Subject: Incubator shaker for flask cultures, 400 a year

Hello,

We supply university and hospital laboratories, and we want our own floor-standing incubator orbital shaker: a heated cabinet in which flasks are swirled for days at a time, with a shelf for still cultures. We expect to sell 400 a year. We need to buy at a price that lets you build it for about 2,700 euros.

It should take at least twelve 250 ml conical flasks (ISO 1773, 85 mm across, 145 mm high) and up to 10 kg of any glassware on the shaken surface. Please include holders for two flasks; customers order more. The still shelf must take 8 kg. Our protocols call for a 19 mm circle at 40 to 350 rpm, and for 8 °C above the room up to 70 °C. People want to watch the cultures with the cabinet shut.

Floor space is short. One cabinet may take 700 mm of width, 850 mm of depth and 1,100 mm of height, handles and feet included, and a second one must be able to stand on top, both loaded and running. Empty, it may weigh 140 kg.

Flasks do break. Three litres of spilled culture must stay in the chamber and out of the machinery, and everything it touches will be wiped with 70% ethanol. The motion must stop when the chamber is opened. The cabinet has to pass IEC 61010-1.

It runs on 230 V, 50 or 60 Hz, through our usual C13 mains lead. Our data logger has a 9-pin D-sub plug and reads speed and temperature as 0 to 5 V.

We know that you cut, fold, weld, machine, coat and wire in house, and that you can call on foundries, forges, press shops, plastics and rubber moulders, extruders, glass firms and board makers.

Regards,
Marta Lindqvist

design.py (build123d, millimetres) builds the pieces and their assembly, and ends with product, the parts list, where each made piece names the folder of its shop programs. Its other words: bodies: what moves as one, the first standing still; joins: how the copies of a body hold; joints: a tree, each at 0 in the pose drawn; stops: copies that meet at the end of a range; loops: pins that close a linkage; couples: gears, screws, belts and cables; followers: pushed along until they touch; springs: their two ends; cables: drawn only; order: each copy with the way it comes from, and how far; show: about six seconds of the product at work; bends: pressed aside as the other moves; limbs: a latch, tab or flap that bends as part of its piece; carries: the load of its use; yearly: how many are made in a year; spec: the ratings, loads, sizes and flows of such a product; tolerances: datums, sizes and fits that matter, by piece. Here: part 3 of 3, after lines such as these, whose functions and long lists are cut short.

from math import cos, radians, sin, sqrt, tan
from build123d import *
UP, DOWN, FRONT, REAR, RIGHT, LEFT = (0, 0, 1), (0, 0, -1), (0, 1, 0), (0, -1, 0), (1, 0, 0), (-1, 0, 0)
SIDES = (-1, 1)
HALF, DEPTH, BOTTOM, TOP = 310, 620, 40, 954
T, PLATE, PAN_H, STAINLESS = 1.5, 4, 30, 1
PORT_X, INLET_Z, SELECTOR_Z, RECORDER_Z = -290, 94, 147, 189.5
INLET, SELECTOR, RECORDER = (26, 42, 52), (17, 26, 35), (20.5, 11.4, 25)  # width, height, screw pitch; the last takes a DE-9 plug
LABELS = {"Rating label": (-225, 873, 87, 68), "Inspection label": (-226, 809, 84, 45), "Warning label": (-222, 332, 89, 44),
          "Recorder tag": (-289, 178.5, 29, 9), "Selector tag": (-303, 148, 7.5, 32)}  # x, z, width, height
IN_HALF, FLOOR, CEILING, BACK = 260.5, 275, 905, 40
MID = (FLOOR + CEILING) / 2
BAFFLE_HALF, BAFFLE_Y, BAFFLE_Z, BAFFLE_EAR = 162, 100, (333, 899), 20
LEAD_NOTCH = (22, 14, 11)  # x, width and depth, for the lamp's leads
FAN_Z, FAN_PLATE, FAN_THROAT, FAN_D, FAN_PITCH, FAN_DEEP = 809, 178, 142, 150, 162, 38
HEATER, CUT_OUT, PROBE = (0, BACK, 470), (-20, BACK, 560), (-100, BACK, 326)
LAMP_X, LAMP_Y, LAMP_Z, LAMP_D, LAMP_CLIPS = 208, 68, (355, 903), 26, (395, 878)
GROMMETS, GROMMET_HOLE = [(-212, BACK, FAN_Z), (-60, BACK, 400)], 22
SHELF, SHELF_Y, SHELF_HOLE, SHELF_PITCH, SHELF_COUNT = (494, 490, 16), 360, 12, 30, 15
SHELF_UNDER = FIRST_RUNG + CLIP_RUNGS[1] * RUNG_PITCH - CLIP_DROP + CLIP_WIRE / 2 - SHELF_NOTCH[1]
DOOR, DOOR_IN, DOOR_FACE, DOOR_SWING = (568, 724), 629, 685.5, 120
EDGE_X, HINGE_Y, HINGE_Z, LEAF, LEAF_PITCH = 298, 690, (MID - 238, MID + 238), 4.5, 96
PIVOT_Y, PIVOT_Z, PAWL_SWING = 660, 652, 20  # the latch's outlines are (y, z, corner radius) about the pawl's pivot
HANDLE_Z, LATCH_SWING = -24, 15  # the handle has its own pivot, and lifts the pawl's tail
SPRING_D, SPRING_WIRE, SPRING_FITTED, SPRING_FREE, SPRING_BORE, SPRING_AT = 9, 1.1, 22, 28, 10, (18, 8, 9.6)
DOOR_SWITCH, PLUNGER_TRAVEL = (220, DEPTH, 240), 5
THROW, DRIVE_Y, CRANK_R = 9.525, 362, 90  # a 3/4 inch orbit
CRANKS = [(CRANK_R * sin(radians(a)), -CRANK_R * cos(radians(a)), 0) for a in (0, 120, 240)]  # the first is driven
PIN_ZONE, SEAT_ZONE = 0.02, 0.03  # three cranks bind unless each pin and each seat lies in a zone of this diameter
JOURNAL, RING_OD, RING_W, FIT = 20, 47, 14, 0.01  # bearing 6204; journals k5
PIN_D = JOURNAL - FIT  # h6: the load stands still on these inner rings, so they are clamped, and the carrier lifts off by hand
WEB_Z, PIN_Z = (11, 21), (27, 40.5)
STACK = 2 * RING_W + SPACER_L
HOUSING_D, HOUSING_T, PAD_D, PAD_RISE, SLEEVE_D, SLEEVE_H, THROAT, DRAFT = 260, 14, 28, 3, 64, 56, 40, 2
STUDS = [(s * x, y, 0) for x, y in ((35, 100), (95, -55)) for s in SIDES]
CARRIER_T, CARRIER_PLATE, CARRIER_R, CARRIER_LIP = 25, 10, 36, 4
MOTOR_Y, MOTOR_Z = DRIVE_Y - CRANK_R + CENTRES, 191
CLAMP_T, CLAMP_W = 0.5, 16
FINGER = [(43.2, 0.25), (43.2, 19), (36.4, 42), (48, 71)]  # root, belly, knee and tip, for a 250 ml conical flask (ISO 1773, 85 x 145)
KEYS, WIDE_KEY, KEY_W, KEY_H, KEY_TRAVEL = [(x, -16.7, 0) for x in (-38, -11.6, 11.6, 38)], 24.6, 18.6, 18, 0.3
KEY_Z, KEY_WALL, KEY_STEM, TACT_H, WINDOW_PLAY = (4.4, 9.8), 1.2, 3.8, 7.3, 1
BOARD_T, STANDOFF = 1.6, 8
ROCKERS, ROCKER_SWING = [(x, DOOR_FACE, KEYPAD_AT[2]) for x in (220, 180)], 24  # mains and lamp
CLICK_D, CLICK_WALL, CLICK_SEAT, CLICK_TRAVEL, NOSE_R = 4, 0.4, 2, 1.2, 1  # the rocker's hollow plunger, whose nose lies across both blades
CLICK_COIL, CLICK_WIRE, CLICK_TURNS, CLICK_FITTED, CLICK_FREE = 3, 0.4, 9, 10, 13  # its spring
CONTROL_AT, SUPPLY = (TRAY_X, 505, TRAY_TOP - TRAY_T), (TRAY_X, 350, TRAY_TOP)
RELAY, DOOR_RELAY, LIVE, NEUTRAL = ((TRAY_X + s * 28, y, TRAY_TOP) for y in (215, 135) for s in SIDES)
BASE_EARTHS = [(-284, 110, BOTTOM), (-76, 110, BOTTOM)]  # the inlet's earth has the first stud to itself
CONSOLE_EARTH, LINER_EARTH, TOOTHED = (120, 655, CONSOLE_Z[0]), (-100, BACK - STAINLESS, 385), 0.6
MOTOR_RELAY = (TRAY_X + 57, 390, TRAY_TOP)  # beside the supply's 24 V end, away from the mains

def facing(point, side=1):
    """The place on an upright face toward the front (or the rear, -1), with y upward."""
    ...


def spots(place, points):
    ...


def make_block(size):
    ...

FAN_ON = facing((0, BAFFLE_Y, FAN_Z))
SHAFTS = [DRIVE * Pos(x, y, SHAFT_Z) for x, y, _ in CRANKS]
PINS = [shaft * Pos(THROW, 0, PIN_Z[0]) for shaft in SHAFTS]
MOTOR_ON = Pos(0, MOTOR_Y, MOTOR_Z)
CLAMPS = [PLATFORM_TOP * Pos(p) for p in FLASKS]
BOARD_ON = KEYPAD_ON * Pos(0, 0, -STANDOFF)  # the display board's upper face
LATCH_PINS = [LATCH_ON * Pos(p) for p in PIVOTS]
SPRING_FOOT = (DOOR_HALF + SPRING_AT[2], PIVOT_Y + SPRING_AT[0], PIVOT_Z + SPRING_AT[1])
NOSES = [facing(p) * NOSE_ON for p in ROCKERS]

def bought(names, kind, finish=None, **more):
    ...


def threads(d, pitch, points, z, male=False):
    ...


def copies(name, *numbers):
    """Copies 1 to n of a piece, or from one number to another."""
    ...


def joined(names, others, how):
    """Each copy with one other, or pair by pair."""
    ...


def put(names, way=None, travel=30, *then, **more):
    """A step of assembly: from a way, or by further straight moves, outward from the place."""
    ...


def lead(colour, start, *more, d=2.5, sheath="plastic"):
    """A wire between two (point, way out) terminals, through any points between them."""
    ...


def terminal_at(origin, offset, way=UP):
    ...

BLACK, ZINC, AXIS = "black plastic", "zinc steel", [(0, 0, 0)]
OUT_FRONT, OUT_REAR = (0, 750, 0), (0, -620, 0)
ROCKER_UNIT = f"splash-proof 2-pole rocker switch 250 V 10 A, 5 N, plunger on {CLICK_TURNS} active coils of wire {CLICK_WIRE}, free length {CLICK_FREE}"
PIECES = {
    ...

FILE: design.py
    **bought("Mains inlet", "mains inlet C14 250 V with fuse T6.3 A", BLACK, grams=30,
             threads=threads(3, 0.5, [(0, s * INLET[2] / 2, 0) for s in SIDES], (-T, -T - 4))),
    **bought("Fuse drawer", "mains inlet C14 250 V with fuse T6.3 A", "#d8d6c0 plastic", grams=6),
    **bought("Selector", "slide switch 50/60 Hz", BLACK, grams=10, threads=threads(3, 0.5, [(0, s * SELECTOR[2] / 2, 0) for s in SIDES], (-T, -T - 4))),
    **bought("Selector slider", "slide switch 50/60 Hz", "#c0281e plastic", grams=1),
    **bought("Recorder socket", "D-sub socket 9", BLACK, grams=8, threads=threads(3, 0.5, [(s * RECORDER[2] / 2, 0, 0) for s in SIDES], (-T, -T - 4))),
    **bought("Door switch, Door switch plunger", "sealed 2-pole plunger switch 24 V with return spring", BLACK, material="PA6"),
    **bought("Rocker switch, Rocker, Rocker plunger", ROCKER_UNIT, BLACK, material="PA6"), **bought("Contact blade", ROCKER_UNIT, "brass", material="brass"),
    **bought("Rocker spring", ROCKER_UNIT, "steel", material="spring steel"),
    **bought("Key switch, Key stem", "tact switch 12x12x7.3 2.5 N", BLACK, material="PA6"),
    **bought("Display", "LED display 3 digits 14.2 red", "#c0101e plastic", grams=6), **bought("Indicator", "LED light bar 8x2.5 red", "#c0101e plastic", grams=0.3),
    **bought("Power supply", "enclosed power supply 230 V to 24 V 150 W", "aluminium", grams=500),
    **bought("Door relay", "2-pole power relay 230 V 10 A, coil 24 V with diode", "grey plastic", grams=70),
    **bought("Motor relay", "1-pole flanged relay 24 V DC 10 A, coil 24 V with diode", "grey plastic", grams=25),
    **bought("Relay", "solid-state relay 230 V 10 A", BLACK, grams=100), **bought("Terminal block", "distribution terminal block 250 V", "grey plastic", grams=40),
}

inlet_l, inlet_n, inlet_e = (((PORT_X + x, 36, INLET_Z + z), FRONT) for x, z in ((7, -4.5), (-7, -4.5), (0, -8.5)))
live, neutral = ([terminal_at(p, (0, 16 * i - 16, 18)) for i in range(3)] for p in (LIVE, NEUTRAL))
mains_in, mains_out, neutral_in, neutral_out, lamp_in, lamp_out, _, _, run_tag, _, coil_in, coil_out = (
    terminal_at(p, (s * 5, -24, u * 3.5), REAR) for p in ROCKERS + [DOOR_SWITCH] for u in SIDES for s in SIDES)
supply_l, supply_n, supply_e = (terminal_at(SUPPLY, (x, -72, 30)) for x in (-30, -20, -10))
plus, minus = ([terminal_at(SUPPLY, (x + 8 * i, 72, 30)) for i in range(4)] for x in (-32, 8))
relay_in, relay_out, *relay_coil = (terminal_at(RELAY, (s * 13, y, 24)) for y in (-12, 12) for s in SIDES)
cut_l, cut_n, shut_l, shut_n, *door_coil = (terminal_at(DOOR_RELAY, (s * 10, y, 32)) for y in (-13, 0, 13) for s in SIDES)  # the open door cuts both poles to the chamber
*motor_coil, motor_in, motor_out = (terminal_at(MOTOR_RELAY, (s * 3.5, y, 28)) for y in (-9, 9) for s in SIDES)  # and the motor's 24 V
mains_earth, earth = (terminal_at(p, (0, 5, PLATE + 0.5), FRONT) for p in BASE_EARTHS)
liner_earth = terminal_at(LINER_EARTH, (0, STAINLESS + 0.5, 5))
CONNECTORS = {"supply": (-32, -36), "relay": (-12, -36), "probe": (4, -36), "selector": (20, -36), "recorder": (38, -36),
              "lamp": (52, -22), "motor": (52, -8), "door": (52, 16), "display": (0, 36)}  # on the control board
DISPLAY_HEADER, DISPLAY_LINK = (0, -30), ["+5V", "GND", "DATA", "CLOCK", "LATCH", "KEY1", "KEY2", "KEY3", "KEY4"]
board = {name: terminal_at(CONTROL_AT, (x, y, STANDOFF + BOARD_T)) for name, (x, y) in CONNECTORS.items()}
lamp_tags = [((LAMP_X + s * 4, LAMP_Y, LAMP_Z[0]), DOWN) for s in SIDES]
motor_plug = [terminal_at((0, MOTOR_Y, MOTOR_Z), (-46, y, -73), LEFT) for y in (-8, 0, 8)]


def riser(i, grommet=1):
    """From the bay up behind the liner and through the middle of the probe's grommet, or at one of eight places in the other."""
    x, _, z = GROMMETS[grommet]
    x, z = x + 4.5 * grommet * cos(radians(45 * i)), z + 4.5 * grommet * sin(radians(45 * i))
    return [(x, 90, 130), (x, 34, 190), (x, 31, 230), (x, 31, z - 40), (x, 30, z - 10), (x, BACK - 4, z), (x, BACK + 8, z), (x, BACK + 28, z)]


def slit(x):
    """Down through the notch in the baffle's floor."""
    return [(LEAD_NOTCH[0] + x, BACK + 6, BAFFLE_Z[0] + z) for z in (12, 0, -12)]


def to_fan(i):
    """Up inside the baffle, past the heater's end, to one of the fan's three tags."""
    y = 80 + 4 * i
    return [(-110, y, 415), *[(-152, y, z) for z in (450, 550, 720)], terminal_at((0, y - 14, FAN_Z), (-FAN_D / 2, 0, 0), LEFT)]


CABLES = [
    lead("brown", inlet_l, (-200, 80, 110), (200, 200, 100), (215, 590, 150), mains_in),
    lead("blue", inlet_n, (-200, 85, 118), (200, 205, 108), (215, 590, 158), neutral_in),
    lead("brown", mains_out, (225, 590, 145), (205, 220, 100), (-150, 110, 125), live[0]),
    lead("blue", neutral_out, (225, 590, 153), (205, 225, 108), (-100, 115, 120), neutral[0]),
    lead("green", inlet_e, (-294, 100, 80), (-288, 135, 55), mains_earth),
    lead("green", earth, (-76, 140, 70), (-85, 220, 125), (-150, 262, 128), supply_e),
    lead("green", earth, (-70, 140, 65), (110, 230, 80), (120, 590, 100), (120, 632, 75), terminal_at(CONSOLE_EARTH, (0, -5, T + 0.5), REAR)),
    lead("brown", live[1], (-222, 205, 135), supply_l), lead("blue", neutral[1], (-182, 210, 140), supply_n),
    lead("brown", live[2], (-188, 176, 120), cut_l), lead("blue", neutral[2], (-147, 176, 120), cut_n),
    lead("brown", shut_l, (-192, 208, 125), relay_in),
    lead("brown", relay_out, (-150, 160, 145), *riser(0), (-130, 58, 415), (-154, 52, 470), (-130, 52, 526), (-45, 52, 532),
         terminal_at(CUT_OUT, (0, 11.5, -14), DOWN), sheath="silicone"),
    lead("brown", terminal_at(CUT_OUT, (0, 11.5, 14)), (-70, 62, 592), (-144, 70, 520), terminal_at(HEATER, (-128, 30, 17), LEFT), sheath="silicone"),
    lead("blue", shut_n, (-105, 170, 135), *riser(1), (-110, 74, 410), (-146, 70, 432), terminal_at(HEATER, (-128, 30, -17), LEFT), sheath="silicone"),
    lead("green", earth, (-72, 135, 75), *riser(2), (-85, 72, 418), (-100, 50, 410), liner_earth, sheath="silicone"),
    lead("green", liner_earth, (-116, 44, 415), terminal_at(HEATER, (-122, 1, -10), DOWN), sheath="silicone"),
    lead("brown", shut_l, (-120, 165, 140), *riser(5), *to_fan(0), sheath="silicone"),
    lead("blue", shut_n, (-100, 175, 130), *riser(6), *to_fan(1), sheath="silicone"),
    lead("green", liner_earth, (-100, 56, 408), *to_fan(2), sheath="silicone"),
    lead("red", plus[2], (-100, 430, 135), (120, 440, 100), (175, 590, 150), lamp_in),
    lead("red", lamp_out, (185, 590, 145), (165, 200, 120), *riser(3), (0, 66, 385), *slit(2), (150, 66, 312), lamp_tags[0], sheath="silicone"),
    lead("black", board["lamp"], (-100, 340, 140), *riser(7), (0, 72, 380), *slit(-2), (150, 72, 306), lamp_tags[1], sheath="silicone"),
    lead("red", plus[3], (-100, 425, 142), (130, 435, 110), (195, 545, 205), (212, 572, 240), coil_in),
    lead("red", coil_out, (228, 572, 240), (205, 535, 200), (120, 400, 115), (-100, 260, 135), door_coil[0]),
    lead("black", minus[3], (-145, 325, 135), door_coil[1]),
    lead("black", board["probe"], (-205, 455, 130), (-230, 330, 150), *riser(0, 0), (-212, 76, 780), (-212, 62, 400), (-190, 52, 318), (-115, 50, 304),
         terminal_at(PROBE, (0, 10, -4.5), DOWN), d=4, sheath="silicone"),
    lead("red", plus[0], (-212, 448, 120), board["supply"]), lead("black", minus[0], (-190, 448, 122), terminal_at(board["supply"][0], (2.5, 0, 0))),
    lead("red", plus[1], (-150, 405, 145), motor_in), lead("red", motor_out, (-105, 450, 105), (-80, 515, 118), motor_plug[0]),
    lead("red", door_coil[0], (-140, 290, 112), motor_coil[0]), lead("black", door_coil[1], (-128, 290, 112), motor_coil[1]),
    lead("black", minus[1], (-120, 478, 124), (-84, 524, 118), motor_plug[1]),
    lead("grey", board["motor"], (-100, 535, 112), motor_plug[2], d=4),
    lead("red", board["relay"], (-200, 440, 132), (-218, 290, 128), relay_coil[0]),
    lead("black", terminal_at(board["relay"][0], (2.5, 0, 0)), (-194, 440, 132), (-196, 290, 128), relay_coil[1]),
    lead("grey", board["selector"], (-185, 440, 140), (-260, 300, 145), ((PORT_X, 18, SELECTOR_Z), FRONT), d=4),
    lead("grey", board["recorder"], (-170, 440, 148), (-250, 300, 160), ((PORT_X + 2, 12, RECORDER_Z), FRONT), d=4),
    lead("grey", board["door"], (-105, 560, 100), (-60, 590, 88), (120, 590, 110), (212, 545, 185), (215, 570, 230), run_tag, d=4),
    lead("grey", board["display"], (-170, 600, 125), (spots(BOARD_ON, [(*DISPLAY_HEADER, -BOARD_T)])[0], REAR), d=6),
]

CRANK_BODIES = ("crank", "idler 1", "idler 2")
SHAFT_COPIES = ["Drive shaft-1", *copies("Idler shaft", 2)]
KEY_COPIES = ["Wide key-1", *copies("Arrow key", 2), "Wide key-2"]
BODIES = {
    "frame": [],
    **{body: [SHAFT_COPIES[i], *[f"Inner ring-{i + n}" for n in (1, 4, 7)], f"End washer-{i + 2}",
              *[f"{name}-{i + 1}" for name in ("Shaft circlip", "Inner spacer", "Pin screw")]] for i, body in enumerate(CRANK_BODIES)},
    "table": ["Carrier-1", "Spill cover-1", "Platform-1", *copies("Outer ring", 7, 9), *copies("Bore circlip", 4, 6), *copies("Platform screw", 4),
              *copies("Flask clamp", 2), *copies("Clamp plate", 2), *copies("Clamp screw", 2)],
    "rotor": ["Motor shaft-1", "Motor pulley-1", "Set screw-1"], "impeller": ["Impeller-1"],
    "door": ["Door pan-1", "Door skin-1", "Door core-1", "Window-1", *copies("Glazing tape", 2), *copies("Skin screw", 8), *copies("Door nut", 2),
             *copies("Hinge leaf", 2), *copies("Leaf screw", 4), "Latch body-1", *copies("Latch pin", 2), *copies("Latch washer", 2), "Latch spring-1",
             *copies("Latch screw", 2), *copies("Hinge plate", 3, 4), *copies("Sheet nut", 17, 24)],
    "pawl": ["Pawl-1"],
    "selector": ["Selector slider-1"], "fuse": ["Fuse drawer-1"], "handle": ["Handle-1"], "plunger": ["Door switch plunger-1"], "shelf": ["Shelf-1"],
    **{f"flask {i}": [f"Flask-{i}"] for i in (1, 2)}, **{f"rocker {i}": [f"Rocker-{i}", f"Rocker spring-{i}"] for i in (1, 2)},
    **{f"click {i}": [f"Rocker plunger-{i}"] for i in (1, 2)},
    **{f"key {i}": [f"Key stem-{i}", key] for i, key in enumerate(KEY_COPIES, 1)},
}
BODIES["crank"] += ["Pulley-1", "Shaft key-1", "End washer-1", "End screw-1", "Counterweight-1", *copies("Weight screw", 2)]

JOINS = [
    *joined(["Left shell-1", "Right shell-1"], "Base-1", "weld"), *joined(["Left shell-1", "Right shell-1"], "Deck-1", "weld"),  # spot welds, in a jig
    *joined(["Left shell-1", "Right shell-1"], "Rear panel-1", "weld"), *joined(["Left shell-1", "Right shell-1"], "Sill-1", "weld"),
    ["Left shell-1", "Right shell-1", "weld"],  # butt seam, dressed flush
    *joined(copies("Weld nut", 4), "Base-1", "weld"), *joined(copies("Weld stud", 6), "Deck-1", "weld"),
    *joined(copies("Rail stop", 4), ["Rail-1", "Rail-1", "Rail-2", "Rail-2"], "weld"),
    *joined(copies("Hinge plate", 4), ["Left shell-1"] * 2 + ["Door pan-1"] * 2, "weld"),
    *joined(copies("Clinch nut", 6), ["Rear panel-1"] * 4 + ["Right shell-1"] * 2, "press"), *joined(copies("Door nut", 2), "Door pan-1", "press"),
    *joined(copies("Earth stud", 4), ["Base-1", "Base-1", "Console-1", "Liner-1"], "press"),
    *joined(copies("Standoff", 8), ["Console-1"] * 4 + ["Electrics tray-1"] * 4, "press"),
    *joined(copies("Sheet nut", 24), ["Liner-1"] * 12 + ["Baffle-1"] * 4 + ["Door skin-1"] * 8, "press"),
    *joined([f"{name}-1" for name in LABELS], ["Rear panel-1"] * 3 + ["Left shell-1"] * 2, "glue"),
    *joined([*copies("Wall board", 2), "Top board-1", "Rear board-1", "Floor board-1"],
            ["Left shell-1", "Right shell-1", "Left shell-1", "Rear panel-1", "Deck-1"], "glue"),
    *joined([*copies("Liner side", 2), "Drive well-1"], "Liner-1", "weld"),  # watertight TIG seams
    *joined(copies("Pilaster", 4), ["Liner side-1", "Liner side-1", "Liner side-2", "Liner side-2"], "weld"),
    *joined(copies("Shelf clip", 12), copies("Pilaster", 4), "clamp"),  # hooked into any of the slots
    *joined(copies("Lamp clip", 2), "Lamp-1", "clamp"),
    *joined(copies("Gasket upright", 2), copies("Liner side", 2), "glue"), *joined(copies("Gasket rail", 2), "Liner-1", "glue"),
    *[[upright, rail, "glue"] for upright in copies("Gasket upright", 2) for rail in copies("Gasket rail", 2)],  # the mitres
    *joined(["Probe grommet-1", "Grommet-1"], "Liner-1", "snap"), *joined(copies("Spill collar", 3), "Liner-1", "glue"),
    *joined(copies("Outer ring", 9), ["Bearing housing-1"] * 6 + ["Carrier-1"] * 3, "press"), *joined(copies("Inner ring", 6), SHAFT_COPIES, "press"),
    *joined(copies("Shaft seal", 3), "Bearing housing-1", "press"),
    *joined(copies("Shaft circlip", 3), SHAFT_COPIES, "snap"), *joined(copies("Bore circlip", 6), ["Bearing housing-1"] * 3 + ["Carrier-1"] * 3, "snap"),
    *joined(copies("Glazing tape", 2), ["Door pan-1", "Door skin-1"], "glue"), *joined(copies("Glazing tape", 2), "Window-1", "glue"),
    *joined(["Door pan-1", "Door skin-1"], "Door core-1", "glue"), *joined(["Console seal-1", "Key seal-1"], "Console-1", "glue"),
    ["Door switch-1", "Sill-1", "snap"], *joined(copies("Rocker switch", 2), "Console-1", "snap"), ["Overlay-1", "Console-1", "glue"],
    *joined(["Display-1", *copies("Indicator", 8), *copies("Key switch", 4)], "Display board-1", "solder"),
    *joined(KEY_COPIES, copies("Key stem", 4), "press"),
]


def joint(name, kind, base, body, at, axis, **more):
    return {"name": name, "type": kind, "on": base, "moves": body, "at": tuple(at), "axis": axis, **more}


DOOR_OPEN = {"latch": LATCH_SWING, "door": DOOR_SWING}
CLICKS = {i: [f"Rocker plunger-{i}", f"Contact blade-{2 * i - 1}"] for i in (1, 2)}
JOINTS = [
    joint("motor", "hinge", "frame", "rotor", MOTOR_ON.position, UP),
    *[joint(body, "hinge", "frame", body, shaft.position, UP) for body, shaft in zip(CRANK_BODIES, SHAFTS)],
    joint("crank pin", "hinge", "crank", "table", PINS[0].position, UP),
    joint("fan", "hinge", "frame", "impeller", FAN_ON.position, FRONT),
    joint("latch", "hinge", "door", "handle", LATCH_PINS[1].position, RIGHT, range=[0, LATCH_SWING], holds_by="hand"),  # let go, it falls back
    joint("pawl", "hinge", "door", "pawl", LATCH_PINS[0].position, RIGHT, range=[0, PAWL_SWING]),
    joint("door", "hinge", "frame", "door", (-EDGE_X, HINGE_Y, MID), UP, range=[0, DOOR_SWING], after={"latch": LATCH_SWING}),
    joint("door switch", "slide", "frame", "plunger", DOOR_SWITCH, FRONT, range=[0, PLUNGER_TRAVEL]),
    joint("selector", "slide", "frame", "selector", (PORT_X, 0, SELECTOR_Z), DOWN, range=[0, 4], holds_by=["Selector-1", "Selector slider-1"]),
    joint("fuse drawer", "slide", "frame", "fuse", (PORT_X, 0, INLET_Z + 12), REAR, range=[0, 26], comes_out=True),
    joint("shelf", "slide", "frame", "shelf", (0, SHELF_Y, SHELF_UNDER), UP, range=[0, 60], loose=True, after=DOOR_OPEN),
    *[joint(f"flask {i}", "slide", "table", f"flask {i}", p.position, UP, range=[0, 80], loose=True, holds_by="hand", after=DOOR_OPEN)
      for i, p in enumerate(CLAMPS, 1)],  # the hand holds a lifted flask, the clamp's fingers a seated one
    *[joint(f"rocker {i}", "hinge", "frame", f"rocker {i}", p, DOWN, range=[0, ROCKER_SWING], holds_by=CLICKS[i]) for i, p in enumerate(ROCKERS, 1)],
    *[joint(f"click {i}", "slide", f"rocker {i}", f"click {i}", p.position, tuple(p.z_axis.direction), range=[0, CLICK_TRAVEL])
      for i, p in enumerate(NOSES, 1)],
    *[joint(f"key {i}", "slide", "frame", f"key {i}", p, REAR, range=[0, KEY_TRAVEL]) for i, p in enumerate(spots(BOARD_ON, KEYS), 1)],
]


def bearings(first):
    return [put([f"Inner ring-{i}", f"Outer ring-{i}"], UP if first < 7 else DOWN, 60) for i in range(first, first + 3)]


ORDER = [
    put("Base-1"), put(copies("Weld nut", 4), UP), put(copies("Earth stud", 2), DOWN),
    {"group": "left", "steps": [put("Left shell-1"), put(copies("Hinge plate", 2), REAR)]},
    {"group": "deck", "steps": [put("Deck-1"), put(copies("Weld stud", 6), UP, 40)]},
    {"group": "rear", "steps": [put("Rear panel-1"), put(copies("Clinch nut", 4), FRONT)]},
    {"group": "right", "steps": [put("Right shell-1"), put(copies("Clinch nut", 5, 6), REAR)]},
    put("@left", LEFT, 330), put("@deck", RIGHT, 640), put("@rear", RIGHT, 640), put("Sill-1", FRONT), put("@right", RIGHT, 330),
    *[{"group": f"foot {i}", "steps": [put([f"Foot-{i}", f"Foot pad-{i}"]), put(f"Locknut-{i}", UP)]} for i in range(1, 5)],
    *[put(f"@foot {i}", DOWN) for i in range(1, 5)],
    put("Rear board-1", FRONT, 30, (0, 0, -8), OUT_FRONT), put("Wall board-1", RIGHT, 80, OUT_FRONT), put("Wall board-2", LEFT, 80, OUT_FRONT),
    put("Top board-1", DOWN, 80, OUT_FRONT), put("Floor board-1", UP, 40, OUT_FRONT),
    {"group": "liner", "steps": [put("Liner-1"), put(["Earth stud-4", *copies("Sheet nut", 12)], REAR), put("Drive well-1", UP),
                                 put("Liner side-1", LEFT), put("Liner side-2", RIGHT),
                                 put(copies("Pilaster", 2), RIGHT), put(copies("Pilaster", 3, 4), LEFT)]},
    put("@liner", FRONT, 620), put(copies("Liner screw", 8), FRONT), put(["Probe grommet-1", "Grommet-1"], FRONT),
    *[put(name, FRONT) for name in ("Earth tag-4", "Toothed washer-4", "Earth nut-4")],
    put(["Heater-1", "Cut-out-1", "Probe-1", *copies("Lamp clip", 2)], FRONT, 620), put(copies("Wall screw", 8), FRONT, 620), put("Lamp-1", FRONT, 620),
    {"group": "drive", "steps": [put("Bearing housing-1"), *bearings(1), put([*copies("Bearing spacer", 3), *copies("Inner spacer", 3)], UP, 50), *bearings(4),
                                 put(copies("Bore circlip", 3), UP), put(copies("Shaft seal", 3), UP),
                                 put(SHAFT_COPIES, UP, 95), put(copies("Shaft circlip", 3), DOWN, 40), put("Shaft key-1", RIGHT)]},
    put("@drive", DOWN, 115, OUT_REAR), put(copies("Stud washer", 4), DOWN), put(copies("Stud nut", 4), DOWN), put(copies("Spill collar", 3), UP, 70),
    {"group": "carrier", "steps": [put("Carrier-1"), *bearings(7), put(copies("Bore circlip", 4, 6), DOWN)]},
    put("@carrier", UP, 40, OUT_FRONT), put(copies("End washer", 2, 4), UP), put(copies("Pin screw", 3), UP),
    {"group": "pulley", "steps": [put("Pulley-1"), put("Counterweight-1", DOWN), put(copies("Weight screw", 2), DOWN, 40)]},
    put("@pulley", DOWN, 40, OUT_REAR), put("End washer-1", DOWN, 50, OUT_REAR), put("End screw-1", DOWN, 50, OUT_REAR),
    {"group": "motor", "steps": [put(["Motor-1", "Motor shaft-1"]), put("Motor bracket-1", UP, 40), put(copies("Motor screw", 3), UP),
                                 put("Motor pulley-1", UP), put("Set screw-1", RIGHT, 15)]},
    put("@motor", DOWN, 35.5, (0, 150, 0)), *[put(copies(name, 5, 6), DOWN, 70, OUT_FRONT) for name in ("Stud washer", "Stud nut")],
    put("Belt-1", in_place="wound"),  # an endless belt, looped over both pulleys and tensioned in the bracket's slots
    {"group": "baffle", "steps": [put("Baffle-1"), put(copies("Sheet nut", 13, 16), REAR)]},
    put("@baffle", FRONT, 620), put(copies("Baffle screw", 4), FRONT),
    {"group": "fan", "steps": [put(["Fan-1", "Impeller-1"]), put("Fan plate-1", FRONT), put("Fan guard-1", FRONT), put(copies("Fan screw", 2), FRONT)]},
    put("@fan", FRONT, 620), put(copies("Fan plate screw", 4), FRONT),
    put("Spill cover-1", UP, 40, OUT_FRONT), put("Platform-1", UP, 20, OUT_FRONT), put(copies("Platform screw", 4), UP),
    put(copies("Flask clamp", 2), UP), put(copies("Clamp plate", 2), UP, 80), put(copies("Clamp screw", 2), UP, 90), put(copies("Flask", 2), UP, 90),
    *[put([f"Shelf clip-{i + n}" for i in (0, 4, 8) for n in pair], UP, 6.5, (s * 30, 0, 0)) for s, pair in ((1, (1, 2)), (-1, (3, 4)))],
    put("Shelf-1", UP, 10, OUT_FRONT),
    *[put(unit, FRONT, 20, (0, 0, 15), (70, 0, 0), (0, -100, 0))
      for unit in (["Mains inlet-1", "Fuse drawer-1"], ["Selector-1", "Selector slider-1"], "Recorder socket-1")],
    put([*copies("Port screw", 4), *copies("Jack screw", 2)], REAR),
    *[put(copies(name, 2), UP, 30, (30, 0, 0), OUT_REAR) for name in ("Earth tag", "Toothed washer", "Earth nut")],
    {"group": "electrics", "steps": [put("Electrics tray-1"), put(copies("Standoff", 5, 8), DOWN),
                                     put(["Power supply-1", "Relay-1", "Door relay-1", "Motor relay-1", *copies("Terminal block", 2), "Control board-1"], UP),
                                     put([*copies("Bay screw", 12), *copies("Board screw", 5, 8)], UP)]},
    put("@electrics", UP, 30, OUT_REAR), put(copies("Tray screw", 2), UP, 35, OUT_REAR), put(copies("Tray screw", 3, 4), UP, 35, OUT_FRONT),
    put(["Door switch-1", "Door switch plunger-1"], FRONT),
    {"group": "keypad", "steps": [put("Display board-1"), put(["Display-1", *copies("Indicator", 8)], FRONT),
                                  *[put([f"Key switch-{i}", f"Key stem-{i}"], FRONT) for i in range(1, 5)], put(KEY_COPIES, FRONT)]},
    {"group": "console", "steps": [put("Console-1"), put(copies("Standoff", 4), FRONT), put("Overlay-1", FRONT),
                                   put(["Console seal-1", "Key seal-1"], REAR), put("@keypad", REAR, 80),
                                   put("Earth stud-3", DOWN), *[put(name, UP) for name in ("Earth tag-3", "Toothed washer-3", "Earth nut-3")],
                                   put(copies("Board screw", 4), REAR),
                                   *[put([f"Rocker switch-{i}", f"Rocker-{i}", f"Rocker spring-{i}", *CLICKS[i], f"Contact blade-{2 * i}"], FRONT) for i in (1, 2)]]},
    put("@console", FRONT), put(copies("Console screw", 4), FRONT),
    put("Access panel-1", REAR), put(copies("Toothed washer", 5, 12), REAR), put(copies("Panel screw", 8), REAR),
    put(copies("Gasket upright", 2), FRONT), put(copies("Gasket rail", 2), FRONT), put("Strike-1", FRONT), put(copies("Strike screw", 2), FRONT),
    {"group": "skin", "steps": [put("Door skin-1"), *[put(copies("Sheet nut", 2 * i + 17, 2 * i + 18), way) for i, way in enumerate((UP, DOWN, RIGHT, LEFT))]]},
    {"group": "door", "steps": [put("Door pan-1"), put(copies("Hinge plate", 3, 4), RIGHT), put(copies("Door nut", 2), LEFT),
                                *[put(name, REAR, 70) for name in ("Door core-1", "Glazing tape-1", "Window-1", "Glazing tape-2", "@skin")],
                                *[put(copies("Skin screw", 2 * i + 1, 2 * i + 2), way) for i, way in enumerate((DOWN, UP, LEFT, RIGHT))],
                                *[put([f"Hinge base-{i}", f"Hinge leaf-{i}"], LEFT) for i in (1, 2)], put(copies("Leaf screw", 4), LEFT)]},
    put("@door", FRONT, 60), put(copies("Hinge screw", 4), FRONT, 90),
    {"group": "latch", "steps": [put("Latch body-1"), put(copies("Latch pin", 2), LEFT), put("Latch spring-1", DOWN, 95),
                                 put("Pawl-1", LEFT), put("Handle-1", LEFT), put(copies("Latch washer", 2), LEFT)]},
    put("@latch", RIGHT, 40), put(copies("Latch screw", 2), RIGHT),
    *[{"group": f"rail {i}", "steps": [put(f"Rail-{i}"), put(copies("Rail stop", 2 * i - 1, 2 * i), UP)]} for i in (1, 2)],
    put(copies("Rail pad", 2), UP), put("@rail 1", UP), put("@rail 2", UP), put(copies("Rail screw", 4), UP),
    put([f"{name}-1" for name in LABELS], REAR),
]


def finger(clamp, quarter):
    """One leaf of a flask clamp, which the flask's belly bends outward about its root."""
    turn, (root, _) = Rot(0, 0, 90 * quarter), FINGER[0]
    box = (turn * Pos(root, 0, 3) * make_block((20, CLAMP_W + 2, FINGER[-1][1]))).bounding_box()
    return {"name": f"finger {clamp}{'abcd'[quarter]}", "of": f"Flask clamp-{clamp}", "box": [tuple(box.min), tuple(box.max)],
            "at": spots(CLAMPS[clamp - 1] * turn, [(root, 0, 2)])[0], "axis": spots(turn, [FRONT])[0], "range": [0, 12]}


FINGERS = {clamp: [finger(clamp, quarter) for quarter in range(4)] for clamp in (1, 2)}
CLAMP_GRIP = [*[leaf["name"] for leaf in FINGERS[1]], ["Flask-1", "Flask clamp-1"]]
GRIP = (SPRING_FOOT[0], PIVOT_Y + 53, PIVOT_Z + HANDLE_Z - 100)
NECK = tuple((CLAMPS[0] * Pos(0, 0, 130)).position)
ACTS = [
    {"act": "switch on", "joint": "rocker 1", "from": 0, "to": ROCKER_SWING, "grip": "Rocker-1", "at": spots(facing(ROCKERS[0]), [(-6, 0, 5.2)])[0],
     "hold": "Base-1", "by": ["Rocker spring-1", CLICKS[1]], "curve": [[0, 4.8], [10, 3.7], [14, -1], [24, -2.1]], "source": "worked"},
    {"act": "lid latch", "joint": "latch", "from": 0, "to": LATCH_SWING, "grip": "Handle-1", "at": GRIP, "hold": "Base-1",
     "by": ["Latch spring-1", "friction of the pawl under the gasket's push"], "curve": [[0, 10], [10, 13], [12, 10], [15, 11]], "source": "worked"},
    {"act": "door", "joint": "door", "from": 0, "to": DOOR_SWING, "grip": "Handle-1", "at": GRIP, "hold": "Base-1",
     "by": ["gasket adhesion", "grease in the bought hinges"], "curve": [[0, 15], [1, 4], [5, 2], [120, 2]], "source": "worked"},
    {"act": "spring clamp", "joint": "flask 1", "from": 80, "to": 0, "grip": "Flask-1", "at": NECK, "hold": "Base-1",
     "by": CLAMP_GRIP, "curve": [[80, -1], [52, -1], [40, 11], [34, 34], [24, 11], [12, 10], [0, 0]], "source": "worked"},
    {"act": "shut the door", "joint": "door", "from": DOOR_SWING, "to": 0, "grip": "Handle-1", "at": (GRIP[0], PIVOT_Y + 69, GRIP[2]), "hold": "Base-1",
     "by": ["the pawl riding over the strike", "air and the hollow gasket", "grease in the bought hinges"],
     "curve": [[120, 2], [2, 2], [1, 30], [0, 55]], "source": "worked"},
    {"act": "key press", "joint": "key 1", "from": 0, "to": KEY_TRAVEL, "grip": "Wide key-1", "at": spots(BOARD_ON * Pos(0, 0, KEY_Z[1]), KEYS)[0],
     "hold": "Base-1", "by": ["the bought switch's dome"], "curve": [[0, 0.5], [0.15, 2.5], [0.25, 1.3], [0.3, 3]], "source": "worked"},
    {"act": "flask out", "joint": "flask 1", "from": 0, "to": 80, "grip": "Flask-1", "at": NECK, "hold": "Base-1",
     "by": CLAMP_GRIP, "curve": [[0, 7], [4, 27], [8, 29], [24, 18], [34, -3], [44, 1], [80, 1]], "source": "worked"},
    {"act": "lift", "joint": "shelf", "from": 0, "to": 60, "grip": "Shelf-1", "at": (0, SHELF_Y + SHELF[1] / 2 - 15, SHELF_UNDER + SHELF[2] - T), "hold": "Base-1",
     "by": ["its own weight"], "curve": [[0, 28], [60, 28]], "source": "worked"},
]


def seat_tolerances(face, z):
    """The three bearing seats of a casting: JS7, on one pattern."""
    return {"datums": [face], "features": [{"at": (x, y, z), "size": "JS7", "position": SEAT_ZONE} for x, y, _ in CRANKS]}


THROW_TOLERANCE = {"datums": [((JOURNAL + FIT) / 2, 0, -STACK / 2)],
                   "features": [{"at": (THROW + PIN_D / 2, 0, sum(PIN_Z) / 2), "size": "h6", "position": PIN_ZONE}]}
TOLERANCES = {"Drive shaft": THROW_TOLERANCE, "Idler shaft": THROW_TOLERANCE,
              "Bearing housing": seat_tolerances((STUDS[0][0], STUDS[0][1] + PAD_D / 3, HOUSING_T), SLEEVE_H / 2),
              "Carrier": seat_tolerances((0, 0, 0), CARRIER_T / 2)}

product = {
    "name": "Floor-standing incubator orbital shaker",
    "yearly": 400,
    "pieces": PIECES, "bodies": BODIES, "joins": JOINS, "joints": JOINTS, "cables": CABLES, "order": ORDER, "tolerances": TOLERANCES,
    "loops": [{"between": ["table", body], "at": tuple(pin.position), "axis": UP} for body, pin in zip(CRANK_BODIES[1:], PINS[1:])],
    "couples": [{"follows": "crank", "drive": "motor", "between": ["Pulley-1", "Motor pulley-1"], "belt": "Belt-1"}],
    "followers": [{"joint": "door switch", "between": ["Door switch plunger-1", "Door skin-1"], "toward": 1},
                  {"joint": "pawl", "between": ["Pawl-1", "Handle-1"], "toward": -1},
                  *[{"joint": f"click {i}", "between": pair, "toward": -1} for i, pair in CLICKS.items()],
                  *[{"joint": leaf["name"], "between": [leaf["name"], f"Flask-{i}"], "toward": -1} for i in (1, 2) for leaf in FINGERS[i]]],
    "limbs": FINGERS[1] + FINGERS[2],
    "stops": [{"joint": "door", "at": DOOR_SWING, "between": ["Hinge leaf-1", "Hinge base-1"]},
              {"joint": "pawl", "at": PAWL_SWING, "between": ["Pawl-1", "Latch body-1"]},
              *[{"joint": "latch", "at": at, "between": ["Handle-1", "Latch body-1"]} for at in (0, LATCH_SWING)]],
    "springs": [{"copy": "Latch spring-1", "from": ["pawl", SPRING_FOOT], "to": ["door", (*SPRING_FOOT[:2], SPRING_FOOT[2] + SPRING_FITTED)]},
                *[{"copy": f"Rocker spring-{i}", "from": [f"click {i}", *spots(p, [(0, 0, CLICK_SEAT)])],
                   "to": [f"rocker {i}", *spots(p, [(0, 0, CLICK_SEAT + CLICK_FITTED)])]} for i, p in enumerate(NOSES, 1)]],
    "bends": [[f"Flask clamp-{i}", f"Flask-{i}"] for i in (1, 2)],
    "carries": [{"on": ["Platform-1"], "newtons": 110}, {"on": ["Shelf-1"], "newtons": 100}, {"on": copies("Rail stop", 4), "newtons": 1400}],
    "show": [{"move": {"rocker 1": ROCKER_SWING, "rocker 2": ROCKER_SWING}, "seconds": 0.2}, {"light": True, "seconds": 0.2},
             {"move": {"latch": LATCH_SWING}, "seconds": 0.3},
             {"move": {"door": DOOR_SWING}, "seconds": 1}, {"move": {"flask 1": 80}, "seconds": 0.4}, {"move": {"flask 1": 0}, "seconds": 0.4},
             {"move": {"door": 0}, "seconds": 1}, {"move": {"latch": 0}, "seconds": 0.2}, {"move": {"key 1": KEY_TRAVEL}, "seconds": 0.1},
             {"move": {"key 1": 0}, "seconds": 0.1}, {"move": {"motor": -7200, "fan": 3600}, "seconds": 3, "steady": True}],
    "spec": {"size": [2 * HALF, 729, None], "grams": 122000, "rpm": 400, "range_c": [25, 80], "hot": {"Heater-1": 230},  # from 5 C above the room
             "volts": 230, "watts": 1200,  # rated 1200 VA; the loads add up to 950 W
             "wetted": ["Liner-1", "Liner side-1", "Platform-1", "Spill cover-1", "Drive well-1", "Gasket rail-1", "Flask clamp-1", "Clamp plate-1", "Shelf-1"],  # by spills
             "meets": ["water", "ethanol"], "acts": ACTS},
}
